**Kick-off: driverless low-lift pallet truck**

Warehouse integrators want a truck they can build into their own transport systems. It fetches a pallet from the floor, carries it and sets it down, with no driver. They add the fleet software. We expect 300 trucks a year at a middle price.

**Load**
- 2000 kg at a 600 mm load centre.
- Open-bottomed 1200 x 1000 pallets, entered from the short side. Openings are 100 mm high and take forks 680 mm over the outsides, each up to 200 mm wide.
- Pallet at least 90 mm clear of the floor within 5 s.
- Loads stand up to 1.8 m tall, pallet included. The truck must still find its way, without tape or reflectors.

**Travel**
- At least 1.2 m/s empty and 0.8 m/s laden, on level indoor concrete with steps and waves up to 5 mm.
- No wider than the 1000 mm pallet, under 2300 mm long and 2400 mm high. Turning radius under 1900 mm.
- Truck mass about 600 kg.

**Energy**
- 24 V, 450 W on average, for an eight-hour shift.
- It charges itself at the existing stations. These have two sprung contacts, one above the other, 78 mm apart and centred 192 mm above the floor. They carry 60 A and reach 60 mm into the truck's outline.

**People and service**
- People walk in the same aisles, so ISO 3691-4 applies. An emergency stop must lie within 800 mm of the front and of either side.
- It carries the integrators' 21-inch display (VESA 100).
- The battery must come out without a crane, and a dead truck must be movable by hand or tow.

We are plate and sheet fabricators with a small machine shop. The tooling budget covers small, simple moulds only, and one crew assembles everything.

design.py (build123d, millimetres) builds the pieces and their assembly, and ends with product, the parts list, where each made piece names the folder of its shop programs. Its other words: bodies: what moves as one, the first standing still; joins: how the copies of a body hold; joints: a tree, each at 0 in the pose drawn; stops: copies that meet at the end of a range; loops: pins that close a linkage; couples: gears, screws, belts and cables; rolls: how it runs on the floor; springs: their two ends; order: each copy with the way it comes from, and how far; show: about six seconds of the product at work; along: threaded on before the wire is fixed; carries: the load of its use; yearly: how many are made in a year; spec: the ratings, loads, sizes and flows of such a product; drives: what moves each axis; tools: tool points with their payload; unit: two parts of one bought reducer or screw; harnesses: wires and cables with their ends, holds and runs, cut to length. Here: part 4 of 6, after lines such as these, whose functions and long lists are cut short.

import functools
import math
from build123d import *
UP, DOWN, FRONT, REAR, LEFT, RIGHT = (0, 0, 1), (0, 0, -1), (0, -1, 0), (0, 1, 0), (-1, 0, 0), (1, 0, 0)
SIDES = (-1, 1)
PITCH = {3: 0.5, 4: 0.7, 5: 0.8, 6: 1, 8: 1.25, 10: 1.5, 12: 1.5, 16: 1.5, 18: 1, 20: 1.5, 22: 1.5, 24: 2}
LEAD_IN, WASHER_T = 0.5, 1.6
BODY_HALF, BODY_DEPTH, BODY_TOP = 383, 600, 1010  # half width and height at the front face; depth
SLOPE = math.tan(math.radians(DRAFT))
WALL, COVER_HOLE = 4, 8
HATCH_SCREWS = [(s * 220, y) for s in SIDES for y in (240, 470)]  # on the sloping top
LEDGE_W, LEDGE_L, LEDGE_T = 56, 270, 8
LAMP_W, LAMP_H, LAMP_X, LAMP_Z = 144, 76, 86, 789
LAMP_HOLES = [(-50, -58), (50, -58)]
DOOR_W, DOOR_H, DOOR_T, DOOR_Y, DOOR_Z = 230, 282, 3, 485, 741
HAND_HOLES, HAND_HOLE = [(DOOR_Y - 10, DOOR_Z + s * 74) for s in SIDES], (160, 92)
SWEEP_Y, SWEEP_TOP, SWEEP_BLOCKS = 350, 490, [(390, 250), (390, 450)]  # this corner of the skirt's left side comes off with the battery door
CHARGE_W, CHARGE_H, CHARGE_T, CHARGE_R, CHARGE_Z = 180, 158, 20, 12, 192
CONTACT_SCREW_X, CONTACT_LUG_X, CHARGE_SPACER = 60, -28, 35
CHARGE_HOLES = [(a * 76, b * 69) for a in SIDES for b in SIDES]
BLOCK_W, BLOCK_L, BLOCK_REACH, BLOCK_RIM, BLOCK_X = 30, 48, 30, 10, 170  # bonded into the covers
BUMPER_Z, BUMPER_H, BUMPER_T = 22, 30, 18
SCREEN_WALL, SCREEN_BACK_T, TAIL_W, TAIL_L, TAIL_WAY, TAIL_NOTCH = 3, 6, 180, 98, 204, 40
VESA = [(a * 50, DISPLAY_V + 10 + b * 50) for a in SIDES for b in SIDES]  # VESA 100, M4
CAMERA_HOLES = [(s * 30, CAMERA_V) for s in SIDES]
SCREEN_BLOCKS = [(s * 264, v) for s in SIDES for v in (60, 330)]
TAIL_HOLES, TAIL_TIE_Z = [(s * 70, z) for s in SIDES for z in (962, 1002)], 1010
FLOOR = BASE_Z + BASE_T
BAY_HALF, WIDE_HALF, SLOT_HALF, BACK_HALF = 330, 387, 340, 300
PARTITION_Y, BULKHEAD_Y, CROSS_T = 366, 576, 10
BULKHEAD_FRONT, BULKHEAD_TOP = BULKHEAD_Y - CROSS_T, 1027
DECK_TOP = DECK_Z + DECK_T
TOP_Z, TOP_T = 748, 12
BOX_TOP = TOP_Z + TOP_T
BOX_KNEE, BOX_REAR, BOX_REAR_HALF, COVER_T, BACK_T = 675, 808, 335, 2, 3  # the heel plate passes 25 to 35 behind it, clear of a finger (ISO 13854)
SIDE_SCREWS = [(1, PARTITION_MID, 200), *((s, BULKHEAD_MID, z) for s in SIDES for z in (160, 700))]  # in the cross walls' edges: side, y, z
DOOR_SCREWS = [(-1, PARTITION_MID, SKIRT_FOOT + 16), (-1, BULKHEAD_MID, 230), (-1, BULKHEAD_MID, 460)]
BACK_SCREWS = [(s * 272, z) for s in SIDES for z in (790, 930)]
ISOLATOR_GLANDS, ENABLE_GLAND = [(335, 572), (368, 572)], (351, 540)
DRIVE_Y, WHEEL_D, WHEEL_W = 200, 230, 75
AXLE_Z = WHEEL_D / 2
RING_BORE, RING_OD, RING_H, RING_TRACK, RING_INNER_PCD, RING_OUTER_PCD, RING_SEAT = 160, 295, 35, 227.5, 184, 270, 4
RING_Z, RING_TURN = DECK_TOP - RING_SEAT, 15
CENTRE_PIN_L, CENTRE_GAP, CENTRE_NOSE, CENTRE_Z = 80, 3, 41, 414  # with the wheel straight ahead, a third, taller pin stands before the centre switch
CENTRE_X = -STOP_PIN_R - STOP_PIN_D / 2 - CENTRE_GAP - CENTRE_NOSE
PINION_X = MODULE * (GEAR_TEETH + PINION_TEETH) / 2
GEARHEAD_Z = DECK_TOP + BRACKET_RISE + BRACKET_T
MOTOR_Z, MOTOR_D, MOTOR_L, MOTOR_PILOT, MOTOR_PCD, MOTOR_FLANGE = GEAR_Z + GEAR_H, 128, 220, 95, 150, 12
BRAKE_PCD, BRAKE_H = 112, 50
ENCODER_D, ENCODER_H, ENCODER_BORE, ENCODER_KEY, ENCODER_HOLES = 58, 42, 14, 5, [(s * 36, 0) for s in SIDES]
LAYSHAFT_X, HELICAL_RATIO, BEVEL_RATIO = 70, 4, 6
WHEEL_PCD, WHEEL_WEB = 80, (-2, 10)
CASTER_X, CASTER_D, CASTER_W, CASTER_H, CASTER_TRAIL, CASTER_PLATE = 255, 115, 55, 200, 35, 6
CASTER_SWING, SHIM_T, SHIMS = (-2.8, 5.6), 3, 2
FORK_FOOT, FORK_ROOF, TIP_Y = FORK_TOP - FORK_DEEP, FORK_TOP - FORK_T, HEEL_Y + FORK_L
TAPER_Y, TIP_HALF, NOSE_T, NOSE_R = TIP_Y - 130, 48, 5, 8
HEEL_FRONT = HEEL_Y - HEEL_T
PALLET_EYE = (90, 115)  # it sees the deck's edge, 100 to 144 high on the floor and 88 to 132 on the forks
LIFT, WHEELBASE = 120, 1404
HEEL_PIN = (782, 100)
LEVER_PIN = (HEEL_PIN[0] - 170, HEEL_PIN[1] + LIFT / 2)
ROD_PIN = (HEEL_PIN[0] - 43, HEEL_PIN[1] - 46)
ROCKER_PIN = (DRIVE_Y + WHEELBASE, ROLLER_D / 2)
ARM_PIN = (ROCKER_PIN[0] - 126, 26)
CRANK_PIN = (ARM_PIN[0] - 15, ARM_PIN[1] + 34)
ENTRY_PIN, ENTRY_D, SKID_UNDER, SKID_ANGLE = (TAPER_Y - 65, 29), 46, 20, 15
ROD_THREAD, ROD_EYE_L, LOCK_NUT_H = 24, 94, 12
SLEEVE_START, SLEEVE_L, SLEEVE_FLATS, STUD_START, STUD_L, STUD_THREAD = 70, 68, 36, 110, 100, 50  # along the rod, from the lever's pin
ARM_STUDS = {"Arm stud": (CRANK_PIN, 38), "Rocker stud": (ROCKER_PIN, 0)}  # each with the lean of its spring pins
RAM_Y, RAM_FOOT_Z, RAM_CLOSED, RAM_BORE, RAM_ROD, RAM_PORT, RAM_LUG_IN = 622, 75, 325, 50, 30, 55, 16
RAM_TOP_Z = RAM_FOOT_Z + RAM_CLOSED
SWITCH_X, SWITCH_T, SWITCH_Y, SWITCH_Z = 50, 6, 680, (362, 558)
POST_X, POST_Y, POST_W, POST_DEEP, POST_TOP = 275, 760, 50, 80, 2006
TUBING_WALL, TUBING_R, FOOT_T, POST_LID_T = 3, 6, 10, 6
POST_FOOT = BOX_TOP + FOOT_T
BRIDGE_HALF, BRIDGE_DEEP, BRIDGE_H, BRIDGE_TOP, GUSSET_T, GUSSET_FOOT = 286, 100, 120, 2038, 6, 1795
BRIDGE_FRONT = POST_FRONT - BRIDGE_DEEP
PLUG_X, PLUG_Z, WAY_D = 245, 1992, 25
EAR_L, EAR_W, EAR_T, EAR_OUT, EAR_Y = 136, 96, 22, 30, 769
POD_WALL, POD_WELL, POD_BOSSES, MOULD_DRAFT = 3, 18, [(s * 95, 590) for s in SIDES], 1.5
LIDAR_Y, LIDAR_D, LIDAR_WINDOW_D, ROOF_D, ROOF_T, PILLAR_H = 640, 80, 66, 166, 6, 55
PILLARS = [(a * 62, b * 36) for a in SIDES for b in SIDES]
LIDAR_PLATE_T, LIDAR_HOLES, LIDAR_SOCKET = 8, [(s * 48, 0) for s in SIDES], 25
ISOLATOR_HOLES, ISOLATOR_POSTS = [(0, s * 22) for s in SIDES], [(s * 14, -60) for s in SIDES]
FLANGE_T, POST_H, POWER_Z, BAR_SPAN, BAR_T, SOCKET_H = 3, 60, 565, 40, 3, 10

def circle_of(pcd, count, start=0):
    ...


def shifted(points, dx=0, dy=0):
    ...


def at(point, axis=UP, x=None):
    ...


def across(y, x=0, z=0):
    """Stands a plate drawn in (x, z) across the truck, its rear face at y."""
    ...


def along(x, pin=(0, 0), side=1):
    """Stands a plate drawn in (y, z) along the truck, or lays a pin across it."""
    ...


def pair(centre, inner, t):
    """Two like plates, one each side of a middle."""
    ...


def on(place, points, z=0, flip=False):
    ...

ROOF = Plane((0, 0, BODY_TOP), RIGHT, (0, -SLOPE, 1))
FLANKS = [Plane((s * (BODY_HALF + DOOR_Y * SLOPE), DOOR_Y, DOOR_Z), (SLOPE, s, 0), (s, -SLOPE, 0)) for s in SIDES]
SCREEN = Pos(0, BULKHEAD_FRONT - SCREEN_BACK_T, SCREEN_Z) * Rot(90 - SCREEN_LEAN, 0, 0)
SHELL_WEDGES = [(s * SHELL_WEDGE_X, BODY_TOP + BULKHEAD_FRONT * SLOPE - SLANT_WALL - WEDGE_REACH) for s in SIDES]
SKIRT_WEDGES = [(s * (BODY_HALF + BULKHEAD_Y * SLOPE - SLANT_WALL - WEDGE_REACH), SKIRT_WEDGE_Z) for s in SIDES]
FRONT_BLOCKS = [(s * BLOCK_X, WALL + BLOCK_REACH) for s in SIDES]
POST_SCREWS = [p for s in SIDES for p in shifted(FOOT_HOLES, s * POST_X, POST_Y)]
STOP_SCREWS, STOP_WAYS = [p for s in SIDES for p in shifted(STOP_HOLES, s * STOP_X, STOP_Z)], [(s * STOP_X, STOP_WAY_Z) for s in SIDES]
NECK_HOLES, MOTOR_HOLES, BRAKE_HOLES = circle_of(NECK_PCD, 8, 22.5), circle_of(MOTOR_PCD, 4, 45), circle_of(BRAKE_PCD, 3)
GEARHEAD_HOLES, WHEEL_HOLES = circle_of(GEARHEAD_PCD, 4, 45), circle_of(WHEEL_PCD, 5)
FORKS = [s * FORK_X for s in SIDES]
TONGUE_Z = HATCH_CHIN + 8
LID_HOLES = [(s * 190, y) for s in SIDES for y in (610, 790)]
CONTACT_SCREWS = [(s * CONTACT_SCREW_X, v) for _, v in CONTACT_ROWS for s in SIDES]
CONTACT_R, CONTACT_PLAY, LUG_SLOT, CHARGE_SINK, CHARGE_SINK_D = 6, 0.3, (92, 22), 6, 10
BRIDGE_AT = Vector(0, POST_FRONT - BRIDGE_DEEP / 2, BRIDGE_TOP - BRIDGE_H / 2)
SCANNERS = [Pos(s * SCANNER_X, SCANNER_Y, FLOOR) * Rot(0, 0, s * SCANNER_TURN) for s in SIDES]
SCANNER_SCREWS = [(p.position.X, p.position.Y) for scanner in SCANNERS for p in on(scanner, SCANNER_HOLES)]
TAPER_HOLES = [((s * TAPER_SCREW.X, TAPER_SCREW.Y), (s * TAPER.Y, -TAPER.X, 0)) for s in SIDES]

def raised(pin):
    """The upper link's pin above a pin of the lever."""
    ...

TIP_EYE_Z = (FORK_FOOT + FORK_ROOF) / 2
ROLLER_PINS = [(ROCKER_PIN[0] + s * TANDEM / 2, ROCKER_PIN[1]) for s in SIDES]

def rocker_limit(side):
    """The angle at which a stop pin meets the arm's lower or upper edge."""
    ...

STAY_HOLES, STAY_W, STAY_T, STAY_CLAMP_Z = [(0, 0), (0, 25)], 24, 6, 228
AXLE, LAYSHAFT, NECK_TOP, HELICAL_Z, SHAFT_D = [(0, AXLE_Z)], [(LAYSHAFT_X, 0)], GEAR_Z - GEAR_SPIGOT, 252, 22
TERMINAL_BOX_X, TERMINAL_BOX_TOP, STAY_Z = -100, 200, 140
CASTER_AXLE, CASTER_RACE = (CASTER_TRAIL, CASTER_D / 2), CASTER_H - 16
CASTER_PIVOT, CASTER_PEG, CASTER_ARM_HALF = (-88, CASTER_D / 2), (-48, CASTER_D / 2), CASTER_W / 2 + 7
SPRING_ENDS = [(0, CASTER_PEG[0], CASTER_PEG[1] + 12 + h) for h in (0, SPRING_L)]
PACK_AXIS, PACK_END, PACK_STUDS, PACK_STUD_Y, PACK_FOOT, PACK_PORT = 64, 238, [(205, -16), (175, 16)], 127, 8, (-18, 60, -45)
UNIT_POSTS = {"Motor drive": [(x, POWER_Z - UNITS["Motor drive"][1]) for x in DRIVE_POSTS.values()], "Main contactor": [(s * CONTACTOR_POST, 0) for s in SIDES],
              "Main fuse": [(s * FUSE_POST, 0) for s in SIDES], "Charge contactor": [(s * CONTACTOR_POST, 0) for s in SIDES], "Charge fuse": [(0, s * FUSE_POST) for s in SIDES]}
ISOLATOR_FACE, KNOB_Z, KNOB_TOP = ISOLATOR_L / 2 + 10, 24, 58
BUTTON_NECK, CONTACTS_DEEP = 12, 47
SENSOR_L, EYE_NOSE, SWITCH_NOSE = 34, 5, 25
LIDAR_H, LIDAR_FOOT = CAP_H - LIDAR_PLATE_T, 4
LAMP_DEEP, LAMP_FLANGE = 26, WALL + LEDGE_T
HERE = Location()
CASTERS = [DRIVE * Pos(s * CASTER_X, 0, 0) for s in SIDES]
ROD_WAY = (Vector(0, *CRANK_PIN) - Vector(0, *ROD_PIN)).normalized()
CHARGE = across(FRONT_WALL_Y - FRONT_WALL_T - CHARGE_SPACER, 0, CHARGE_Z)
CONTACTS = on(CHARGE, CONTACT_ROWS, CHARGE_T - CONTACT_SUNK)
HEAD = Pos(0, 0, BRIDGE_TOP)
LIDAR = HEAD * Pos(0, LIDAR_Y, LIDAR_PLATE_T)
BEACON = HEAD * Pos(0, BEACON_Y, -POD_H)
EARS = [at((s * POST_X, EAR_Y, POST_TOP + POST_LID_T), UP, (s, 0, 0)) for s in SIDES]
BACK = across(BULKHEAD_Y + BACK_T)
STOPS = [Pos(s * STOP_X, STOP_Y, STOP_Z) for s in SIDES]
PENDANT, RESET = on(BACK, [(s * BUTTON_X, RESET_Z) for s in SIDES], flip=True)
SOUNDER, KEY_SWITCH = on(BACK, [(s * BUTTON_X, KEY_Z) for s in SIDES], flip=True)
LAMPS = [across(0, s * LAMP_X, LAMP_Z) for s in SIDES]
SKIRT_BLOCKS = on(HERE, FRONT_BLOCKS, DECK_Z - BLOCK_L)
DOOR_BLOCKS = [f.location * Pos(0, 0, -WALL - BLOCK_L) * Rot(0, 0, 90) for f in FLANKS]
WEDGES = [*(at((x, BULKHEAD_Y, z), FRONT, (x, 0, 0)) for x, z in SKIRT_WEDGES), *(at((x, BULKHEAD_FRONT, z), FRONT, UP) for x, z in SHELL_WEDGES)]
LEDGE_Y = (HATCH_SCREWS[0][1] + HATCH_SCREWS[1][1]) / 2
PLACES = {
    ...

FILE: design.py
    "Isolator gland": on(across(BULKHEAD_FRONT), ISOLATOR_GLANDS),
    "Enable gland": on(across(BULKHEAD_FRONT), [ENABLE_GLAND]),
    "Lift switch": [along(SWITCH_X + SWITCH_T, (SWITCH_Y, z), -1) for z in SWITCH_Z],
    "Centre switch": [along(CENTRE_X, (DRIVE_Y, CENTRE_Z))],
    "Tip sensor": [at((x, TIP_Y - NOSE_T, TIP_EYE_Z), REAR, RIGHT) for x in FORKS],
    "Pallet sensor": [at((PALLET_EYE[0], HEEL_FRONT, PALLET_EYE[1]), REAR, RIGHT)],
    "Safety edge": [Pos(0, 0, BUMPER_Z)],
    "Safety scanner": SCANNERS,
    "Scanner window": SCANNERS,
    "Scanner screw": on(HERE, SCANNER_SCREWS, FLOOR + FLANGE_T),
    "Charging block": [CHARGE],
    "Charging plate": CONTACTS,
    "Plate screw": on(CHARGE, CONTACT_SCREWS, flip=True),
    "Lug screw": [q for p in CONTACTS for q in on(p, [(CONTACT_LUG_X, 0)], flip=True)],
    "Charge spacer": on(CHARGE, CHARGE_HOLES, -CHARGE_SPACER),
    "Charge screw": on(CHARGE, CHARGE_HOLES, CHARGE_T - CHARGE_SINK),
    "Post": [Pos(s * POST_X, POST_Y, POST_FOOT) for s in SIDES],
    "Post foot": [Pos(s * POST_X, POST_Y, BOX_TOP) for s in SIDES],
    "Post lid": [Pos(s * POST_X, POST_Y, POST_TOP) for s in SIDES],
    "Post screw": on(HERE, POST_SCREWS, POST_FOOT),
    "Bridge": [Pos(BRIDGE_AT)],
    "Bridge gusset": pair(0, BRIDGE_HALF, GUSSET_T),
    "Hole plug": on(across(BRIDGE_FRONT), [(s * PLUG_X, PLUG_Z) for s in SIDES]),
    "Ear": EARS,
    "Aerial": [p * Pos(0, 0, EAR_T) for p in EARS],
    "Lidar plate": [HEAD],
    "Lidar": [LIDAR],
    "Lidar window": [LIDAR],
    "Lidar screw": on(LIDAR, LIDAR_HOLES, LIDAR_FOOT),
    "Pod": [HEAD],
    "Pod screw": on(HEAD, POD_BOSSES, -POD_WALL, True),
    "Beacon": [BEACON],
    "Beacon nut": [BEACON * Pos(0, 0, POD_WALL)],
    "Pod cap": [HEAD],
    "Cap sleeve": on(LIDAR, PILLARS),
    "Roof pillar": on(LIDAR, PILLARS, LIDAR_H),
    "Lidar roof": [LIDAR * Pos(0, 0, LIDAR_H + PILLAR_H)],
    "Roof screw": on(LIDAR, PILLARS, LIDAR_H + PILLAR_H + ROOF_T),
    "Left side panel": [HERE],
    "Right side panel": [HERE],
    "Battery door": [along(-WIDE_HALF - COVER_T)],
    "Side screw": [along(s * (WIDE_HALF + COVER_T), (y, z), s) for s, y, z in SIDE_SCREWS],
    "Door screw": [along(s * (WIDE_HALF + COVER_T), (y, z), s) for s, y, z in DOOR_SCREWS],
    "Corner screw": [at((*mouth, TOP_Z + TOP_T / 2), out) * Pos(0, 0, COVER_T) for mouth, out in TAPER_HOLES],
    "Rear lid": [Pos(0, 0, BOX_TOP)],
    "Service lid": [Pos(0, 0, BOX_TOP + COVER_T)],
    "Lid screw": on(HERE, LID_HOLES, BOX_TOP + 2 * COVER_T),
    "Back cover": [BACK],
    "Back screw": on(BACK, BACK_SCREWS, flip=True),
    "Stop box screw": on(BACK, STOP_SCREWS, -FLANGE_T, True),
    "Emergency stop button": STOPS,
    "Emergency stop box": STOPS,
    "Reset button": [RESET],
    "Reset contacts": [RESET],
    "Pendant socket": [PENDANT],
    "Pendant terminals": [PENDANT],
    "Key switch": [KEY_SWITCH],
    "Key switch contacts": [KEY_SWITCH],
    "Sounder": [SOUNDER],
    "Sounder terminals": [SOUNDER],
    "Skirt": [HERE],
    "Shell": [HERE],
    "Hatch": [HERE],
    "Cover block": [*SKIRT_BLOCKS, *DOOR_BLOCKS, *on(HERE, FRONT_BLOCKS, DECK_TOP), *on(SCREEN, SCREEN_BLOCKS)],
    "Cover wedge": WEDGES,
    "Skirt insert": [p * Pos(0, 0, BLOCK_L) for p in SKIRT_BLOCKS + DOOR_BLOCKS],
    "Wedge insert": [p * Rot(180, 0, 0) for p in WEDGES],
    "Front screw": on(HERE, FRONT_BLOCKS, DECK_TOP + BLOCK_L),
    "Wedge screw": on(BACK, SKIRT_WEDGES + SHELL_WEDGES, flip=True),
    "Side door": [f.location for f in FLANKS],
    "Door pad": [f.location * Pos(s * (HAND_HOLES[0][0] - DOOR_Y), HAND_HOLES[0][1] - DOOR_Z, -WALL) for s, f in zip(SIDES, FLANKS)],
    "Door sweep": [at((-BODY_HALF - SWEEP_Y * SLOPE, SWEEP_Y, 0), -FLANKS[0].z_dir, -FLANKS[0].x_dir) * Pos(-SWEEP_Y, 0, 0)],
    "Sweep block": [at((-WIDE_HALF - COVER_T, y, z), REAR, LEFT) for y, z in SWEEP_BLOCKS],
    "Door knob": [f.location * Pos(0, 0, DOOR_T) for f in FLANKS],
    "Light guide": [across(0)],
    "Glow strip": [across(0)],
    "Hatch ledge": [ROOF.location * at((s * HATCH_SCREWS[-1][0], LEDGE_Y, -WALL - LEDGE_T), UP, (s, 0, 0)) for s in SIDES],
    "Ledge insert": on(ROOF.location, HATCH_SCREWS, -WALL),
    "Hatch screw": on(ROOF.location, HATCH_SCREWS),
    "Hatch tongue": [across(2 * WALL, 0, TONGUE_Z)],
    "Hatch seat": [across(2 * WALL)],
    "Lamp bar": [across(LAMP_FLANGE, 0, LAMP_Z + LAMP_HOLES[0][1])],

    "Lamp insert": [q for p in LAMPS for q in on(p, LAMP_HOLES, -LAMP_FLANGE, True)],
    "Headlamp": LAMPS,
    "Lamp screw": [q for p in LAMPS for q in on(p, LAMP_HOLES, -LAMP_FLANGE - FLANGE_T, True)],
    "Screen back": [SCREEN],
    "Tail screw": on(across(BULKHEAD_FRONT), TAIL_HOLES, SCREEN_BACK_T),
    "Display": [SCREEN],
    "Camera": [SCREEN],
    "Display screw": on(SCREEN, VESA + CAMERA_HOLES, -SCREEN_BACK_T, True),
    "Screen housing": [SCREEN],
    "Screen insert": on(SCREEN, SCREEN_BLOCKS, flip=True),
    "Screen screw": on(SCREEN, SCREEN_BLOCKS, -SCREEN_BACK_T, True),
}
for cover in ("Plate", "Pod", "Front", "Hatch"):  # where a screw bears on plastic, it has a washer
    PLACES[f"{cover} washer"] = PLACES[f"{cover} screw"]
    PLACES[f"{cover} screw"] = [p * Pos(0, 0, WASHER_T) for p in PLACES[f"{cover} washer"]]


def placed(name, piece):
    return [place * piece for place in PLACES[name]]


# ---------------------------------------------------------------- what the pieces are

S355, S235, ALLOY = "structural steel S355", "mild steel S235", "alloy steel 42CrMo4"
BUSH_STRIP = "mild steel strip with sintered bronze and PTFE lining"
BLACK, FORK_GREY, POST_GREY = "#161617 paint", "#3b3c3e paint", "#505154 paint"
WHITE, GREY, TREAD = "#f6f6f6 plastic", "#626366 plastic", "#e6d24a plastic"
SLEWING_RING = "bolted crossed roller bearing 160 x 295 x 35, static 173 kN"
GEARBOX = "upright helical-bevel wheel gearbox 24:1, 400 N m, 1200 kg, taper roller bearings, oil-filled"
DRIVE_WHEEL = "polyurethane drive wheel 230 x 75 on an iron centre, 1200 kg"
TRACTION_MOTOR = "servo motor 24 V 1.5 kW, 3000 rpm, 4.8 N m (14 peak), with absolute encoder, thermistor and second shaft end"
SAFETY_ENCODER = "safety encoder PL d, sine and cosine, 1024 lines, 5 V, 58 mm, keyed hollow shaft 14, with lead"
BRAKE = "spring-applied brake 16 N m, 24 V, bore 20, with friction flange and hand release screws"
STEERING_MOTOR = "servo gearmotor 24 V 400 W, planetary 40:1, 75 rpm, 45 N m, with multi-turn absolute safety encoder"
CASTER = "sprung swing-arm swivel castor, top plate 135 x 110, 115 x 55 polyurethane, 18 mm travel, 400 kg"
CYLINDER = "single-acting hydraulic cylinder 50/30 x 120, eye ends for 25 mm pins, 180 bar, with a hose-burst valve that shuts at 10 l/min"
SCANNER = "safety laser scanner PL d, 270 degrees, 3 m protective field, 80 mm case, 24 V 4 W, two OSSD outputs, with foot and M12 socket"
NAVIGATION_LIDAR = "navigation lidar 360 degrees, 60 m, 24 V 8 W, Ethernet"
BEACON_LAMP = "red LED beacon 66 mm, 24 V 3 W, M22 stud, with lead"
STOP_BUTTON = "emergency stop button, mushroom 40, 2 NC, in a box with M8 socket"
DISCONNECT = "emergency battery disconnect switch 250 A 48 V, push to break under load, latching, with 1 auxiliary contact on a lead"
RESET_BUTTON = "push button 22 mm, 1 NO"
PENDANT_SOCKET = "panel socket 22 mm, 8 poles, with cap, for a hand pendant with enabling switch"
KEY_SELECTOR = "key switch 22 mm, 1 NO"
BUZZER = "panel buzzer 22 mm, 24 V 1 W"


def made(name, material, finish):
    return {"folder": name.lower().replace(" ", "_"), "material": material, "finish": finish}


def bought(what, material, finish, grams, tapped=(), **more):
    return {"bought": what, "material": material, "finish": finish, "grams": grams, **({"threads": tapped} if tapped else {}), **more}


def locked(screw, **more):
    """Ordered with a nylon patch on its thread (DIN 267-28), which does the plastics no harm."""
    return {"bought": f"{screw} with locking patch", **more}


def threads(d, points, z0, z1, male=False, plane=Plane.XY, pitch=None):
    return [{"male": male, "d": d, "pitch": pitch or PITCH[d], "from": tuple(plane.from_local_coords((x, y, z0))), "to": tuple(plane.from_local_coords((x, y, z1)))} for x, y in points]


BUTTON_THREAD = threads(22, [(0, 0)], -0.5, -BUTTON_NECK, male=True)
CONTACTS_THREAD = threads(22, [(0, 0)], -BACK_T, -BUTTON_NECK - 3)

PIECES = {
    "Base plate": made("Base plate", S355, BLACK),
    "Front wall": made("Front wall", S355, BLACK),
    "Partition": made("Partition", S355, BLACK),
    "Bulkhead": made("Bulkhead", S355, BLACK),
    "Deck": made("Deck", S355, BLACK),
    "Caster shelf": made("Caster shelf", S355, BLACK),
    "Caster shim": made("Caster shim", S235, "zinc steel"),
    "Side wall": made("Side wall", S355, BLACK),
    "Battery arch": made("Battery arch", S355, BLACK),
    "Battery runner": made("Battery runner", S355, BLACK),
    "Top bracket": made("Top bracket", S355, BLACK),
    "Top plate": made("Top plate", S355, BLACK),
    "Pivot rib": made("Pivot rib", S355, BLACK),
    "Ram foot": made("Ram foot", S355, BLACK),
    "Ram sill": made("Ram sill", S355, BLACK),
    "Switch plate": made("Switch plate", S355, BLACK),
    "Centre switch post": made("Centre switch post", S235, BLACK),
    "Cable mast": made("Cable mast", S235, BLACK),
    "Cable bar": made("Cable bar", S355, BLACK),
    "Bumper rail": made("Bumper rail", S235, BLACK),
    "Steering bracket": made("Steering bracket", S235, BLACK),
    "Fork": made("Fork", S235, FORK_GREY),
    "Fork nose": made("Fork nose", S235, FORK_GREY),
    "Fork stiffener": made("Fork stiffener", S355, FORK_GREY),
    "Heel plate": made("Heel plate", S355, FORK_GREY),
    "Heel cheek": made("Heel cheek", S355, FORK_GREY),
    "Heel rib": made("Heel rib", S355, FORK_GREY),
    "Heel beam": made("Heel beam", S355, FORK_GREY),
    "Ram lug": made("Ram lug", S355, FORK_GREY),
    "Lever plate": made("Lever plate", S355, FORK_GREY),
    "Lever shaft": made("Lever shaft", S355, FORK_GREY),
    "Upper link": made("Upper link", S355, FORK_GREY),
    "Link hub": made("Link hub", S355, FORK_GREY),
    "Lever hub": made("Link hub", S355, FORK_GREY),
    "Push rod": made("Push rod", S355, FORK_GREY),
    "Rod stud": made("Rod stud", S355, FORK_GREY) | {"threads": threads(ROD_THREAD, [(0, 0)], 0, STUD_THREAD, male=True)},
    "Rod sleeve": made("Rod sleeve", S355, "zinc steel") | {"threads": threads(ROD_THREAD, [(0, 0)], 0, SLEEVE_L)},
    "Rod head": made("Rod head", S355, FORK_GREY),
    "Roller arm": made("Roller arm", S355, FORK_GREY),
    "Arm hub": made("Arm hub", S355, FORK_GREY),
    "Rocker": made("Rocker", S355, FORK_GREY),
    "Link pin": made("Fork pin", ALLOY, "blackened steel"),
    "Fork pin": made("Fork pin", ALLOY, "blackened steel"),
    "Ram pin": made("Ram pin", ALLOY, "blackened steel"),
    "Rod pin": made("Ram pin", ALLOY, "blackened steel"),
    "Arm stud": made("Arm stud", ALLOY, "blackened steel"),
    "Rocker stud": made("Rocker stud", ALLOY, "blackened steel"),
    "Roller axle": made("Roller axle", ALLOY, "blackened steel"),
    "Ring gear": made("Ring gear", ALLOY, "blackened steel"),
    "Steering pinion": made("Steering pinion", ALLOY, "blackened steel"),
    "Entry roller": made("Entry roller", "acetal (POM)", "white plastic"),
    "Post": made("Post", S235, POST_GREY),
    "Post foot": made("Post foot", S235, POST_GREY),
    "Post lid": made("Post lid", S235, POST_GREY),
    "Bridge": made("Bridge", S235, POST_GREY),
    "Bridge gusset": made("Bridge gusset", S235, POST_GREY),
    "Lidar plate": made("Lidar plate", S235, POST_GREY),
    "Screen back": made("Screen back", S235, POST_GREY),
    "Left side panel": made("Left side panel", "steel DC01", "#dcdddd paint"),
    "Right side panel": made("Right side panel", "steel DC01", "#dcdddd paint"),
    "Battery door": made("Battery door", "steel DC01", "#dcdddd paint"),
    "Rear lid": made("Rear lid", "steel DC01", "#dcdddd paint"),
    "Service lid": made("Service lid", "steel DC01", "#dcdddd paint"),
    "Back cover": made("Back cover", "steel DC01", "#dcdddd paint"),
    "Cable stay": made("Cable stay", S355, "zinc steel"),
    "Shell": made("Shell", "ABS", WHITE),
    "Skirt": made("Skirt", "ABS", GREY),
    "Hatch": made("Hatch", "ABS", "#1c1c1c plastic"),
    "Screen housing": made("Screen housing", "ABS", GREY),
    "Side door": made("Side door", "ABS", GREY),
    "Door pad": made("Door pad", "ABS", "black plastic"),
    "Door sweep": made("Door sweep", "ABS", GREY),
    "Sweep block": made("Sweep block", "ABS", "black plastic"),
    "Hatch tongue": made("Hatch tongue", "ABS", "black plastic"),
    "Hatch seat": made("Hatch seat", "ABS", "black plastic"),
    "Hatch ledge": made("Hatch ledge", "ABS", "black plastic"),
    "Lamp bar": made("Lamp bar", "ABS", "black plastic"),
    "Cover block": made("Cover block", "ABS", "black plastic"),
    "Cover wedge": made("Cover wedge", "ABS", "black plastic"),
    "Light guide": made("Light guide", "acrylic", "#8fe87a plastic"),
    "Pod": made("Pod", "ABS", WHITE),
    "Pod cap": made("Pod cap", "ABS", "#55565a plastic"),
    "Ear": made("Ear", "ABS", "#55565a plastic"),
    "Lidar roof": made("Lidar roof", "aluminium 5052-H32", "aluminium"),
    "Electrical panel": made("Electrical panel", "aluminium 5052-H32", "aluminium"),
    "Charging block": made("Charging block", "acetal (POM)", "#454545 plastic"),
    "Charging plate": made("Charging plate", "brass C360", "brass"),
    "Bus bar": made("Bus bar", "copper", "copper"),
    "Lamp board": made("Lamp board", "FR4", "green plastic"),
    "Slewing ring outer": bought(SLEWING_RING, "bearing steel", "ground steel", 6546),
    "Slewing ring inner": bought(SLEWING_RING, "bearing steel", "ground steel", 4854, threads(10, circle_of(RING_INNER_PCD, 12), RING_H, 0)),
    "Gearbox case": bought(GEARBOX, "cast iron", "grey paint", 17000, threads(10, NECK_HOLES, NECK_TOP, NECK_TOP - 25)),
    "Gearbox input": bought(GEARBOX, "steel", "steel", 600),
    "Gearbox layshaft": bought(GEARBOX, "steel", "steel", 2300),
    "Gearbox output": bought(GEARBOX, "steel", "steel", 3200, threads(12, shifted(WHEEL_HOLES, 0, AXLE_Z), WHEEL_WEB[1], 28, plane=Plane.YZ, pitch=1.75)),
    "Drive tyre": bought(DRIVE_WHEEL, "polyurethane", TREAD, 1450),
    "Drive wheel centre": bought(DRIVE_WHEEL, "cast iron", "black paint", 4900),
    "Traction motor": bought(TRACTION_MOTOR, "steel", "black paint", 9500, threads(6, BRAKE_HOLES, MOTOR_L, MOTOR_L - 15) + threads(5, shifted(STAY_HOLES, 0, STAY_Z), TERMINAL_BOX_X, TERMINAL_BOX_X + 12, plane=Plane.YZ)),
    "Traction rotor": bought(TRACTION_MOTOR, "steel", "steel", 5000),
    "Brake": bought(BRAKE, "steel", "zinc steel", 3100, threads(4, ENCODER_HOLES, BRAKE_H, BRAKE_H - 10)),
    "Brake disc": bought(BRAKE, "steel", "steel", 400),
    "Speed encoder": bought(SAFETY_ENCODER, "aluminium", "yellow paint", 220),
    "Encoder hub": bought(SAFETY_ENCODER, "steel", "steel", 90),
    "Loop clamp": bought("cable clamp half DIN 3015-1, group 3, ribbed bore 21.3", "PP", "green plastic", 14),
    "Clamp plate": bought("cover plate DIN 3015-1, group 3", "steel", "zinc steel", 33),
    "Steering gearmotor": bought(STEERING_MOTOR, "steel", "black paint", 3700),
    "Steering shaft": bought(STEERING_MOTOR, "steel", "steel", 400),
    "Pinion key": bought("parallel key DIN6885 A 6 x 6 x 32, steel C45", "steel C45", "bright steel", 9),
    "Caster plate": bought(CASTER, "steel", "zinc steel", 1250),
    "Caster fork": bought(CASTER, "steel", "zinc steel", 2200),
    "Caster arm": bought(CASTER, "steel", "zinc steel", 1100),
    "Caster spring": bought(CASTER, "spring steel", "yellow paint", 480),
    "Caster wheel": bought(CASTER, "polyurethane", TREAD, 1800),
    "Load roller": bought("polyurethane load roller 80 x 80 on a steel core, for two 6204 bearings, 600 kg", "steel", TREAD, 1050),
    "Roller bearing inner": {"bought": "BEARING 6204"},
    "Roller bearing outer": {"bought": "BEARING 6204"},
    "Roller shim": bought("shim ring DIN 988 20 x 28 x 1", "steel", "steel", 2.4),
    "Lever bush": bought("flanged composite bush 25 x 28 x 21.5, flange 35", BUSH_STRIP, "tin-plated steel", 25),
    "Link bush": bought("flanged composite bush 25 x 28 x 21.5, flange 35", BUSH_STRIP, "tin-plated steel", 25),
    "Rod bush": bought("flanged composite bush 25 x 28 x 21.5, flange 35", BUSH_STRIP, "tin-plated steel", 25),
    "Arm bush": bought("flanged composite bush 25 x 28 x 21.5, flange 35", BUSH_STRIP, "tin-plated steel", 25),
    "Rocker bush": bought("flanged composite bush 20 x 23 x 11.5, flange 30", BUSH_STRIP, "tin-plated steel", 12),
    "Link circlip": bought("shaft circlip DIN 471 25 x 1.2, groove 23.9 x 1.3", "spring steel", "blackened spring steel", 1.8, flexible=True),
    "Fork circlip": bought("shaft circlip DIN 471 25 x 1.2, groove 23.9 x 1.3", "spring steel", "blackened spring steel", 1.8, flexible=True),
    "Ram circlip": bought("shaft circlip DIN 471 25 x 1.2, groove 23.9 x 1.3", "spring steel", "blackened spring steel", 1.8, flexible=True),
    "Rod circlip": bought("shaft circlip DIN 471 25 x 1.2, groove 23.9 x 1.3", "spring steel", "blackened spring steel", 1.8, flexible=True),
    "Rocker stop": {"bought": "ISO2338 6x20"},
    "Axle spring pin": bought("slotted spring pin ISO 8752 4 x 36", "spring steel", "blackened spring steel", 2.2),
    "Arm spring pin": bought("slotted spring pin ISO 8752 4 x 36", "spring steel", "blackened spring steel", 2.2),
    "Stop pin": bought("hardened dowel pin ISO 8734 16 x 45", "steel", "ground steel", 71),
    "Centre pin": bought("hardened dowel pin ISO 8734 16 x 80", "steel", "ground steel", 126),
    "Rod eye": bought("rod end M24 x 2, male, PTFE-lined and maintenance-free, bore 25, dynamic 51 kN, static 104 kN", "steel", "zinc steel", 600, threads(ROD_THREAD, [(0, 0)], 41, ROD_EYE_L, male=True)),
    "Lock nut": {"bought": "ISO4035 M24x2"},
    "Stud nut": bought("thin hexagon nut DIN 439 M24 x 2, left-handed", "steel", "zinc steel", 62, threads(ROD_THREAD, [(0, 0)], 0, LOCK_NUT_H)),
    "Lift cylinder": bought(CYLINDER, "steel", "black paint", 3300),
    "Lift ram": bought(CYLINDER, "steel", "chrome", 2270),
    "Power pack": bought("hydraulic power pack 24 V 2.2 kW, 3.6 l/min, 1.2 l tank, with starter relay, check valve, 140 bar relief valve, and a lowering valve behind a pressure-compensated 3.6 l/min flow regulator", "steel", "dark grey paint", 13000, threads(8, PACK_STUDS, -PACK_STUD_Y, 16 - PACK_STUD_Y, plane=Plane.XZ)),
    "Battery": bought("lithium iron phosphate battery 24 V 180 Ah with BMS protection, thermistors, heater, 150 A fuse, SB175 sockets for load and charge, a fused 15 A auxiliary outlet, and an enable input that cuts all three", "steel", "#23262b paint", 90000),
    "Glide strip": bought("steel-backed composite glide strip 30 x 1, cut to 734", BUSH_STRIP, "tin-plated steel", 165),
    "Motor drive": bought("two-axis servo drive 24 V, traction 80 A (250 A peak), steering 20 A (50 A peak), brake output, separate 24 V logic supply, link bleed resistor, safe torque off, CAN", "aluminium", "black paint", 2400, threads(8, UNIT_POSTS["Motor drive"], POST_H, POST_H - 16)),
    "Main contactor": bought("DC contactor 200 A, 24 V coil with suppressor, mirror contact", "PBT", "black plastic", 600, threads(8, UNIT_POSTS["Main contactor"], POST_H, POST_H - 16)),
    "Main fuse": bought("slow fuse 100 A 48 V in a covered holder", "PBT", "red plastic", 180, threads(8, UNIT_POSTS["Main fuse"], POST_H, POST_H - 16)),
    "Charge contactor": bought("DC contactor 100 A, 24 V coil with suppressor, mirror contact", "PBT", "black plastic", 500, threads(8, UNIT_POSTS["Charge contactor"], POST_H, POST_H - 16)),
    "Charge fuse": bought("fuse 70 A 48 V in a covered holder", "PBT", "red plastic", 180, threads(8, UNIT_POSTS["Charge fuse"], POST_H, POST_H - 16)),
    "Converter": bought("isolated DC converter 24 V to 24 V 300 W, current-limited, remote on input", "aluminium", "aluminium", 600),
    "Fuse box": bought("distribution box 24 V with seven blade fuses, 1 A to 3 A", "PBT", "black plastic", 220),
    "Precharge relay": bought("potted precharge relay, 24 V coil with lead, 1 NO in series with a 47 Ohm PTC resistor and a 2 A fuse, on M8 tabs", "PBT", "grey plastic", 60),
    "Battery isolator": bought(DISCONNECT, "PBT", "black plastic", 480, threads(8, ISOLATOR_POSTS, -ISOLATOR_FACE, 16 - ISOLATOR_FACE, plane=Plane.XZ) + threads(8, [(0, 0)], KNOB_Z, KNOB_Z - 16) + threads(5, ISOLATOR_HOLES, 0, -14)),
    "Isolator knob": bought(DISCONNECT, "PA6", "red plastic", 40, threads(8, [(0, 0)], KNOB_Z, KNOB_Z - 12, male=True)),
    "Computer": bought("fanless industrial computer 24 V 35 W with Wi-Fi, CAN and attitude sensor", "aluminium", "dark grey paint", 1700),
    "Safety controller": bought("two-channel safety controller with I/O, 24 V 8 W", "PC", "yellow plastic", 900),
    "Lead coupler": bought("screened bulkhead coupler M12, 8 poles, M16 x 1.5 body", "brass", "nickel", 30, threads(16, [(0, 0)], 0, -CROSS_T, male=True)),
    "Aerial coupler": bought("bulkhead coupler SMA, M16 x 1.5 body", "brass", "nickel", 26, threads(16, [(0, 0)], 0, -CROSS_T, male=True)),
    "Fork gland": bought("cable gland M20 x 1.5 for 7 to 13 mm", "PA6", "black plastic", 12, threads(20, [(0, 0)], 0, -CROSS_T, male=True)),
    "Pump gland": bought("cable gland M20 x 1.5 for 7 to 13 mm", "PA6", "black plastic", 12, threads(20, [(0, 0)], 0, -CROSS_T, male=True)),
    "Valve gland": bought("cable gland M12 x 1.5 for 3 to 6.5 mm", "PA6", "black plastic", 4, threads(12, [(0, 0)], 0, -CROSS_T, male=True)),
    "Isolator gland": bought("cable gland M20 x 1.5 for 7 to 13 mm", "PA6", "black plastic", 12, threads(20, [(0, 0)], 0, -CROSS_T, male=True)),
    "Enable gland": bought("cable gland M12 x 1.5 for 3 to 6.5 mm", "PA6", "black plastic", 4, threads(12, [(0, 0)], 0, -CROSS_T, male=True)),
    "Lift switch": bought("inductive proximity switch M18 x 1, 8 mm, 24 V PNP, with lead", "brass", "nickel", 60, threads(18, [(0, 0)], 0, SWITCH_NOSE, male=True)),
    "Centre switch": bought("inductive safety switch M18 x 1, 5 mm, 24 V, two OSSD outputs, with lead", "brass", "nickel", 80, threads(18, [(0, 0)], 0, CENTRE_NOSE, male=True)),
    "Tip sensor": bought("photoelectric sensor M18 x 1, 24 V PNP, with 4-pole M8 socket", "PBT", "#8a1010 plastic", 25, threads(18, [(0, 0)], 0, EYE_NOSE, male=True)),
    "Pallet sensor": bought("photoelectric sensor M18 x 1, 24 V PNP, with lead", "PBT", "#8a1010 plastic", 35, threads(18, [(0, 0)], 0, EYE_NOSE, male=True)),
    "Safety edge": bought("pressure-sensitive safety edge 30 x 18, self-adhesive, 8.2 kOhm, with lead", "rubber EPDM", "black rubber", 900),
    "Safety scanner": bought(SCANNER, "aluminium", "white plastic", 620),
    "Scanner window": bought(SCANNER, "PC", "black plastic", 80),
    "Lidar": bought(NAVIGATION_LIDAR, "aluminium", "dark grey paint", 420),
    "Lidar window": bought(NAVIGATION_LIDAR, "PC", "#4a0608 plastic", 130),
    "Beacon": bought(BEACON_LAMP, "PC", "#c8101a plastic", 110, threads(22, [(0, 0)], 0, BUTTON_NECK, male=True)),
    "Beacon nut": bought(BEACON_LAMP, "PA6", "black plastic", 3, threads(22, [(0, 0)], 0, 6)),
    "Aerial": bought("Wi-Fi puck aerial, M12 x 1.5 stud, with coax lead", "ASA", "#3c3d40 plastic", 60, threads(12, [(0, 0)], -10, -EAR_T - POST_LID_T, male=True)),
    "Display": bought("open-frame touch display 21 inch, 24 V 25 W, VESA 100", "steel", "#08121e plastic", 3800, threads(4, VESA, 0, 10)),
    "Camera": bought("depth camera, USB 5 V 2 W", "aluminium", "black plastic", 180, threads(4, CAMERA_HOLES, 0, 10)),
    "Headlamp": bought("LED lamp 24 V 5 W with opal lens and Superseal socket", "PC", "white plastic", 190),
    "Glow strip": bought("green side-bending LED strip 24 V 5 W, 6 x 1000, self-adhesive, with a lead at each end", "silicone", "green plastic", 16),
    "Emergency stop button": bought(STOP_BUTTON, "PA6", "red plastic", 28, BUTTON_THREAD),
    "Emergency stop box": bought(STOP_BUTTON, "PC", "grey plastic", 150, CONTACTS_THREAD),
    "Reset button": bought(RESET_BUTTON, "PA6", "blue plastic", 20, BUTTON_THREAD),
    "Reset contacts": bought(RESET_BUTTON, "PA6", "grey plastic", 32, CONTACTS_THREAD),
    "Pendant socket": bought(PENDANT_SOCKET, "PA6", "black plastic", 24, BUTTON_THREAD),
    "Pendant terminals": bought(PENDANT_SOCKET, "PA6", "grey plastic", 32, CONTACTS_THREAD),
    "Key switch": bought(KEY_SELECTOR, "PA6", "chrome", 28, BUTTON_THREAD),
    "Key switch contacts": bought(KEY_SELECTOR, "PA6", "grey plastic", 32, CONTACTS_THREAD),
    "Sounder": bought(BUZZER, "PA6", "black plastic", 28, BUTTON_THREAD),
    "Sounder terminals": bought(BUZZER, "PA6", "grey plastic", 32, CONTACTS_THREAD),
    "Hole plug": bought("snap-in hole plug 25 mm, flat head 30", "PA6", "black plastic", 3),
    "Door knob": bought("flat coin-slot knob 46 mm with M6 x 14 stud", "PA6", "#3c3d40 plastic", 20, threads(6, [(0, 0)], 0, -14, male=True)),
    "Charge spacer": bought("aluminium spacer 10 x 5.3 x 35", "aluminium", "aluminium", 5),
    "Cap sleeve": bought("aluminium spacer 10 x 6.4 x 52", "aluminium", "aluminium", 6.5),
    "Roof pillar": bought("aluminium spacer 12 x 6.4 x 55", "aluminium", "aluminium", 12),
    "Board spacer": bought("nylon spacer sleeve M3 x 8", "PA6", "white plastic", 0.2),
    "Skirt insert": {"bought": "INSERT M6x8"},
    "Wedge insert": {"bought": "INSERT M6x8"},
    "Ledge insert": {"bought": "INSERT M6x8"},
    "Lamp insert": {"bought": "INSERT M6x8"},
    "Screen insert": {"bought": "INSERT M6x8"},
    "Pinion set screw": locked("ISO4026 M5x8"),
    "Ring screw": locked("ISO4762 M10x35"),
    "Gear screw": locked("ISO4762 M10x45"),
    "Neck screw": locked("ISO4762 M10x35"),
    "Wheel screw": locked("ISO4762 M12x30"),
    "Motor screw": locked("ISO4762 M8x25"),
    "Brake screw": locked("ISO4762 M6x60"),
    "Encoder screw": locked("ISO4762 M4x10"),
    "Clamp screw": locked("ISO4762 M6x45"),
    "Angle screw": locked("ISO4762 M8x20"),
    "Stay screw": locked("ISO4762 M5x12"),
    "Bracket screw": locked("ISO4762 M8x20"),
    "Gearhead screw": locked("ISO4762 M6x16"),
    "Caster screw": locked("ISO4762 M10x25"),
    "Pack screw": locked("ISO4762 M8x16"),
    "Pack terminal screw": locked("ISO4762 M8x12"),
    "Battery screw": locked("ISO4762 M10x20"),
    "Panel screw": locked("ISO4762 M8x16"),
    "Unit screw": locked("ISO4762 M5x10"),
    "Converter screw": locked("ISO4762 M5x10"),
    "Terminal screw": locked("ISO4762 M8x14"),
    "Isolator terminal screw": locked("ISO4762 M8x12"),
    "Board screw": locked("ISO4762 M3x16"),
    "Scanner screw": locked("ISO4762 M5x12"),
    "Plate screw": locked("ISO4762 M6x16"),
    "Lug screw": locked("ISO4762 M6x8"),
    "Post screw": locked("ISO4762 M10x20"),
    "Lidar screw": locked("ISO4762 M5x10"),
    "Pod screw": locked("ISO4762 M6x12"),
    "Roof screw": locked("ISO4762 M6x120"),
    "Front screw": locked("ISO4762 M6x80"),
    "Tail screw": locked("ISO4762 M8x14"),
    "Charge screw": locked("ISO4762 M5x55", finish="blackened steel"),
    "Side screw": locked("ISO7380 M5x10"),
    "Door screw": locked("ISO7380 M5x10"),
    "Corner screw": locked("ISO7380 M5x10"),
    "Lid screw": locked("ISO7380 M5x16"),
    "Isolator screw": locked("ISO7380 M5x25"),
    "Back screw": locked("ISO7380 M5x10"),
    "Stop box screw": locked("ISO7380 M5x16"),
    "Wedge screw": locked("ISO7380 M6x20"),
    "Lamp screw": locked("ISO7380 M6x10"),
    "Display screw": locked("ISO7380 M4x12"),
    "Screen screw": locked("ISO7380 M6x16"),
    "Hatch screw": locked("ISO7380 M6x12", finish="blackened steel"),
    "Plate washer": {"bought": "ISO7089 M6"},
    "Pod washer": {"bought": "ISO7089 M6"},
    "Front washer": {"bought": "ISO7089 M6"},
    "Hatch washer": {"bought": "ISO7089 M6", "finish": "blackened steel"},
    "Deck grommet": bought("rubber sleeve grommet for a 44 mm hole", "rubber EPDM", "black rubber", 5),
    "Wall grommet": bought("rubber edge lining, cut for a 90 x 44 opening", "rubber EPDM", "black rubber", 7),
    "Heel grommet": bought("rubber grommet for a 16 mm hole and a 4.5 mm cable", "rubber EPDM", "black rubber", 3.4),
    "Rib grommet": bought("rubber grommet for a 16 mm hole and a 4.5 mm cable", "rubber EPDM", "black rubber", 3.4),
}


# ---------------------------------------------------------------- what moves, and how

HANDS = ("left", "right")


def every(*names):
    return [f"{name}-{k + 1}" for name in names for k in range(len(PLACES[name]))]


def share(k, parts, *names):
    """Of each piece's copies, the k-th of so many equal shares."""
    return [copy for name in names for i, copy in enumerate(every(name)) if i * parts // len(PLACES[name]) == k]


def hinge(name, parent, moves, point, axis=RIGHT, **more):
    return {"name": name, "type": "hinge", "on": parent, "moves": moves, "at": point, "axis": axis, **more}


BODIES = {
    "chassis": [],
    "steered drive": every("Slewing ring inner", "Ring gear", "Gear screw", "Neck screw", "Stop pin", "Centre pin", "Gearbox case", "Traction motor", "Motor screw", "Brake", "Brake screw",
                           "Speed encoder", "Encoder screw", "Cable stay", "Stay screw") + every("Loop clamp")[1::2] + share(1, 2, "Clamp plate", "Clamp screw"),
    "drive wheel": every("Gearbox output", "Drive tyre", "Drive wheel centre", "Wheel screw"),
    "layshaft": every("Gearbox layshaft"),
    "traction rotor": every("Traction rotor", "Gearbox input", "Brake disc", "Encoder hub"),
    "steering pinion": every("Steering shaft", "Pinion key", "Steering pinion", "Pinion set screw"),
    "cylinder": every("Lift cylinder"),
    "ram": every("Lift ram"),
    "fork frame": every("Heel plate", "Fork", "Fork nose", "Fork stiffener", "Heel cheek", "Heel rib", "Heel beam", "Ram lug", "Heel grommet", "Rib grommet", "Fork pin", "Fork circlip", "Tip sensor", "Pallet sensor")
    + share(1, 2, "Link pin", "Link circlip", "Ram pin", "Ram circlip"),
    "lever": every("Lever plate", "Lever shaft", "Lever hub", "Lever bush", "Rod pin", "Rod circlip"),
}
JOINTS = [
    hinge("steering", "chassis", "steered drive", (0, DRIVE_Y, RING_Z + RING_H / 2), UP, range=[-90, 90]),
    hinge("traction", "steered drive", "drive wheel", (0, DRIVE_Y, AXLE_Z)),
    hinge("layshaft", "steered drive", "layshaft", (LAYSHAFT_X, DRIVE_Y, HELICAL_Z), UP),
    hinge("traction rotor", "steered drive", "traction rotor", (0, DRIVE_Y, MOTOR_Z), UP),
    hinge("steering pinion", "chassis", "steering pinion", (PINION_X, DRIVE_Y, GEARHEAD_Z), UP),
    hinge("cylinder foot", "chassis", "cylinder", (0, RAM_Y, RAM_FOOT_Z)),
    {"name": "lift", "type": "slide", "on": "cylinder", "moves": "ram", "at": (0, RAM_Y, RAM_TOP_Z), "axis": UP, "range": [0, LIFT]},
    hinge("ram eye", "ram", "fork frame", (0, RAM_Y, RAM_TOP_Z)),
    hinge("lever", "chassis", "lever", (0, *LEVER_PIN)),
]
LOOPS = [{"between": ["fork frame", "lever"], "at": (0, *HEEL_PIN), "axis": RIGHT}]
END_STOPS = [{"joint": "lift", "at": end, "between": ["Lift ram-1", "Lift cylinder-1"]} for end in (0, LIFT)]
WHEELS, SPRINGS = [["traction", "Drive tyre-1"]], []
for k, (hand, x) in enumerate(zip(HANDS, FORKS)):
    link, rod, arm, rocker, entry, caster, swing, wheel = (f"{hand} {what}" for what in ("link", "push rod", "roller arm", "rocker", "entry roller", "caster", "caster arm", "caster wheel"))
    BODIES |= {
        link: share(k, 2, "Upper link", "Link hub", "Link bush"),
        rod: share(k, 2, "Push rod", "Rod head", "Rod stud", "Rod bush", "Rod sleeve", "Rod eye", "Lock nut", "Stud nut"),
        arm: share(k, 2, "Roller arm", "Arm hub", *ARM_STUDS, "Arm bush", "Arm spring pin"),
        rocker: share(k, 2, "Rocker", "Rocker bush", "Rocker stop", "Roller axle", "Axle spring pin", "Roller bearing inner", "Roller shim"),
        entry: share(k, 2, "Entry roller"),
        caster: share(k, 2, "Caster fork", "Caster spring"),
        swing: share(k, 2, "Caster arm"),
        wheel: share(k, 2, "Caster wheel"),
    }
    JOINTS += [
        hinge(link, "chassis", link, (x, *raised(LEVER_PIN))),
        hinge(rod, "lever", rod, (x, *ROD_PIN)),
        hinge(arm, "fork frame", arm, (x, *ARM_PIN)),
        hinge(rocker, arm, rocker, (x, *ROCKER_PIN), range=[rocker_limit(s) for s in SIDES], after={"lift": LIFT}, holds_by="load"),  # it swings freely, and the floor levels it
        hinge(entry, "fork frame", entry, (x, *ENTRY_PIN)),
        hinge(caster, "chassis", caster, (SIDES[k] * CASTER_X, DRIVE_Y, CASTER_RACE), UP),
        hinge(swing, caster, swing, tuple((CASTERS[k] * Pos(0, *CASTER_PIVOT)).position), range=CASTER_SWING),  # it drops only where the floor falls away under it
        hinge(wheel, swing, wheel, (SIDES[k] * CASTER_X, DRIVE_Y + CASTER_TRAIL, CASTER_D / 2)),
    ]
    LOOPS += [{"between": ["fork frame", link], "at": (x, *raised(HEEL_PIN)), "axis": RIGHT}, {"between": [rod, arm], "at": (x, *CRANK_PIN), "axis": RIGHT}]
    END_STOPS += [{"joint": rocker, "at": rocker_limit(s), "between": [pin, BODIES[arm][0]]} for s, pin in zip(SIDES, share(k, 2, "Rocker stop")[::2])]
    END_STOPS += [{"joint": swing, "at": end, "between": [BODIES[swing][0], BODIES[caster][0]]} for end in CASTER_SWING]
    seat, cap = (tuple((CASTERS[k] * Pos(end)).position) for end in SPRING_ENDS)
    SPRINGS.append({"copy": BODIES[caster][1], "from": [swing, seat], "to": [caster, cap]})
    WHEELS.append([wheel, *BODIES[wheel]])
    for i, (which, pin) in enumerate(zip(("front", "rear"), ROLLER_PINS)):
        roller = f"{hand} {which} roller"
        BODIES[roller] = share(2 * k + i, 4, "Load roller", "Roller bearing outer")
        JOINTS.append(hinge(roller, rocker, roller, (x, *pin)))
        WHEELS.append([roller, BODIES[roller][0]])


def joined(how, these, those):
    """Joins two lists of copies, the shorter one spread evenly over the longer."""
    these, those = (every(c) if isinstance(c, str) else c for c in (these, those))
    count = max(len(these), len(those))
    return [[these[i * len(these) // count], those[i * len(those) // count], how] for i in range(count)]


WELDS = [  # MAG seams, their beads not drawn
    *((name, "Base plate") for name in ("Bumper rail", "Front wall", "Partition", "Bulkhead", "Side wall", "Battery runner", "Pivot rib", "Ram foot", "Ram sill")),
    *((name, "Bulkhead") for name in ("Side wall", "Battery arch", "Top bracket", "Top plate", "Pivot rib", "Ram foot", "Switch plate")),
    *((name, wall) for name in ("Caster shelf", "Deck") for wall in ("Front wall", "Partition")),
    ("Side wall", "Partition"), ("Top bracket", "Top plate"), ("Battery arch", "Deck"),
    ("Ram foot", "Ram sill"), (every("Pivot rib")[1:3], "Ram sill"),
    (share(0, 2, "Cable bar"), "Deck"), *(([rung], share(0, 2, "Cable bar")) for rung in share(1, 2, "Cable bar")),
    *((name, "Heel plate") for name in ("Fork", "Fork stiffener", "Heel cheek", "Heel rib", "Heel beam", "Ram lug")),
    ("Fork stiffener", "Fork"), ("Fork nose", "Fork"), ("Ram lug", "Heel beam"), (every("Heel rib")[1:3], "Heel beam"),
    ("Lever plate", "Lever shaft"), *(("Lever hub", every("Lever plate")[i::2]) for i in (0, 1)), ("Link hub", "Upper link"),
    ("Rod head", "Push rod"), ("Rod stud", "Push rod"), ("Roller arm", "Arm hub"),
    *((name, "Post") for name in ("Post foot", "Post lid", "Bridge", "Bridge gusset")), ("Bridge gusset", "Bridge"), ("Lidar plate", "Bridge"),
]
BLOCKS = every("Cover block")
PRESS_FITS = [  # bushes and spring pins are sold oversize and drawn as fitted; inserts are knurled and melted in
    *((every(insert)[i::2], every(plate)[i::2]) for insert, plate in (("Axle spring pin", "Rocker"), ("Arm spring pin", "Roller arm"), ("Rocker stop", "Rocker")) for i in (0, 1)),
    ("Axle spring pin", "Roller axle"), ("Arm spring pin", [stud for k in (0, 1) for stud in share(k, 2, *ARM_STUDS)]),
    ("Link bush", "Link hub"), ("Rod bush", "Rod head"), ("Arm bush", "Roller arm"), ("Rocker bush", "Rocker"), ("Lever bush", "Lever hub"),
    ("Roller bearing outer", "Load roller"), ("Stop pin", "Ring gear"), ("Centre pin", "Ring gear"),
    ("Skirt insert", BLOCKS[:4]), ("Screen insert", BLOCKS[6:]), ("Wedge insert", "Cover wedge"), ("Ledge insert", "Hatch ledge"), ("Lamp insert", "Lamp bar"),
]
BONDS = [
    (BLOCKS[:4] + share(0, 2, "Cover wedge"), "Skirt"), (BLOCKS[4:6] + share(1, 2, "Cover wedge") + every("Hatch ledge", "Hatch seat", "Light guide", "Glow strip"), "Shell"),
    (BLOCKS[6:], "Screen housing"), (every("Hatch tongue", "Lamp bar"), "Hatch"), ("Door pad", "Side door"), ("Safety edge", "Bumper rail"),
    ("Sweep block", "Door sweep"), ("Sweep block", "Battery door"), ("Glide strip", "Battery runner"),
    ("Deck grommet", "Deck"), ("Wall grommet", "Front wall"), ("Heel grommet", "Heel plate"), ("Rib grommet", every("Heel rib")[1:3]),
]
JOINS = [j for how, pairs in (("weld", WELDS), ("press", PRESS_FITS), ("glue", BONDS), ("snap", [("Hole plug", "Bridge")])) for a, b in pairs for j in joined(how, a, b)]


# ---------------------------------------------------------------- order of assembly

def put(what, way=None, travel=60):
    copies = what if isinstance(what, list) else [what] if what.startswith("@") else every(what)
    return {"put": copies, **({"from": tuple(way), "travel": travel} if way else {})}


def with_washers(cover, way, travel=60):
    return [put(f"{cover} {what}", way, travel) for what in ("washer", "screw")]


def from_both_sides(what, travel=30, inward=False):
    """Copies that stand left, right, left, right: from outside, or with inward from the middle."""
    copies = every(what) if isinstance(what, str) else what
    return [put(copies[i::2], (-s if inward else s, 0, 0), travel) for i, s in enumerate(SIDES)]


def axially(name, which=slice(None), travel=30, way=1):
    """Each copy along its own axis."""
    return [put([copy], place.z_axis.direction * way, travel) for copy, place in list(zip(every(name), PLACES[name]))[which]]


def group(name, steps, way, travel):
    return [{"group": name, "steps": steps}, put("@" + name, way, travel)]


def roller_steps(k):
    inner, outer = share(k, 4, "Roller bearing inner"), share(k, 4, "Roller bearing outer")
    return [put(share(k, 4, "Load roller")), *(put([inner[i], outer[i]], (s, 0, 0), 30) for i, s in enumerate(SIDES)),
            put(share(k, 4, "Roller axle"), RIGHT, 110), *from_both_sides(share(k, 4, "Roller shim"))]


def roller_set_steps(k):
    """One fork's rod, arm, rocker and rollers."""
    hand, own = HANDS[k], functools.partial(share, k, 2)
    rocker = [put(own("Rocker")[:1]), *(s for i in (0, 1) for s in group(f"{hand} roller {i + 1}", roller_steps(2 * k + i), RIGHT, 30)),
              put(own("Rocker")[1:], RIGHT, 30), put(own("Axle spring pin"), UP), *from_both_sides(own("Rocker bush", "Rocker stop"))]
    eye = [put(own("Rod eye")), put(own("Lock nut"), ROD_WAY)]
    rod = [put(own("Push rod")), put(own("Rod head"), ROD_WAY), put(own("Rod stud"), -ROD_WAY), *from_both_sides(own("Rod bush")),
           put(own("Stud nut"), -ROD_WAY), put(own("Rod sleeve"), -ROD_WAY), *group(f"{hand} eye", eye, -ROD_WAY, 60)]
    return [put(own("Arm hub")), *from_both_sides(own("Roller arm")), *from_both_sides(own("Arm bush")), *group(f"{hand} tandem", rocker, REAR, 140), *group(f"{hand} rod", rod, UP, 60),
            put(own(*ARM_STUDS), RIGHT, 140), *(put([pin], axis_of(pin)) for pin in own("Arm spring pin"))]


def link_steps(k):
    return [put(share(k, 2, "Upper link")), put(share(k, 2, "Link hub"), RIGHT), *from_both_sides(share(k, 2, "Link bush"))]


def led_in(what, *moves):
    """Round corners: the moves from its place outward."""
    return {**put(what), "path": moves}


def pinned(kind, numbers, travel):
    """A left and a right pin, each head last, and then their circlips."""
    ways = {n: axis_of(f"{kind} pin-{n}") for n in numbers}
    return [*(put([f"{kind} pin-{n}"], -way, travel) for n, way in ways.items()), *(put([f"{kind} circlip-{n}"], way, 8) for n, way in ways.items())]


def with_inserts(name, block, inserts, way_in, way):
    return group(name, [put([block]), put(inserts, way_in, 20)], way, 60)


def axis_of(copy):
    name, _, number = copy.rpartition("-")
    return PLACES[name][int(number) - 1].z_axis.direction


SCREEN_FRONT = SCREEN.z_axis.direction
# The drive box, 287 high, is welded first and goes on the mill for the slewing ring's seat; the tall plates are welded to it afterwards.
DRIVE_BOX_STEPS = [put("Base plate"), put("Partition", UP), put("Front wall", UP), put("Caster shelf", UP, 120), put("Deck", UP)]
CHASSIS_STEPS = [
    {"group": "drive box", "steps": DRIVE_BOX_STEPS}, put("@drive box"), put("Battery runner", UP), put("Bulkhead", UP), put("Side wall", UP, 1000),
    put("Battery arch", LEFT), put(share(0, 2, "Cable bar"), UP), put(share(1, 2, "Cable bar"), REAR),
    *(put([copy], REAR, 120) for copy in every("Pivot rib", "Ram foot", "Ram sill", "Switch plate", "Top bracket", "Top plate")), put("Bumper rail", DOWN),
    put("Deck grommet", UP), put("Wall grommet", FRONT),
]
LINKAGE_STEPS = [
    put("Lever shaft"), *from_both_sides(every("Lever plate")[1:3], 90), *from_both_sides(every("Lever plate")[::3], 50), put("Lever hub", RIGHT, 100), *from_both_sides("Lever bush"),
    *(s for k, hand in enumerate(HANDS) for s in group(f"{hand} roller set", roller_set_steps(k), DOWN, 80)), *pinned("Rod", (1, 2), 70),
]
FORK_STEPS = [
    put("Heel plate"), put("Heel beam", FRONT), put("Ram lug", FRONT, 130), *(put([copy], FRONT, 130) for copy in every("Heel rib")), put("Heel cheek", FRONT),
    put("Fork stiffener", REAR), put("Fork", REAR, 1200), put("Fork nose", DOWN), put("Heel grommet", FRONT, 20), *axially("Rib grommet"),
    put("Tip sensor", FRONT, 20), put("Pallet sensor", FRONT, 20),
    *group("linkage", LINKAGE_STEPS, DOWN, 200), put("Entry roller", DOWN),
    *(s for k, hand in enumerate(HANDS) for s in group(f"{hand} upper link", link_steps(k), FRONT, 120)),
    *pinned("Link", (5, 6), 220), *pinned("Link", (7, 8), 175), *pinned("Fork", (1, 2), 175), *pinned("Fork", (3, 4), 175),
]
DRIVE_STEPS = [
    put(every("Slewing ring outer", "Slewing ring inner"), UP), put("Ring screw", UP),
    *group("gear", [put("Ring gear"), put(every("Stop pin", "Centre pin"), UP)], UP, 60), put("Gear screw", UP),
    *group("wheel drive", [put(every("Gearbox case", "Gearbox input", "Gearbox layshaft", "Gearbox output")), put(every("Drive tyre", "Drive wheel centre"), LEFT, 140), put("Wheel screw", LEFT)], DOWN, 340),
    put("Neck screw", UP), put(every("Traction motor", "Traction rotor"), UP, 100), put("Motor screw", UP), put(every("Brake", "Brake disc"), UP), put("Brake screw", UP, 80),
    put(every("Speed encoder", "Encoder hub"), UP), put("Encoder screw", UP), put(every("Cable mast", "Centre switch post"), UP), put("Angle screw", UP),
    put("Cable stay", LEFT, 20), put("Stay screw", LEFT, 20), put("Centre switch", LEFT), put("Steering bracket", UP), led_in("Bracket screw", (0, 0, 100), (0, -400, 0)),
    *group("steering drive", [put(every("Steering gearmotor", "Steering shaft")), *axially("Pinion key"), put("Steering pinion", DOWN), *axially("Pinion set screw")], UP, 80), put("Gearhead screw", UP),
    *(put(share(k, SHIMS, "Caster shim"), DOWN, 200) for k in reversed(range(SHIMS))),
    *(put(share(k, 2, "Caster plate", "Caster fork", "Caster arm", "Caster spring", "Caster wheel"), DOWN, 200) for k in (0, 1)), put("Caster screw", DOWN),
]
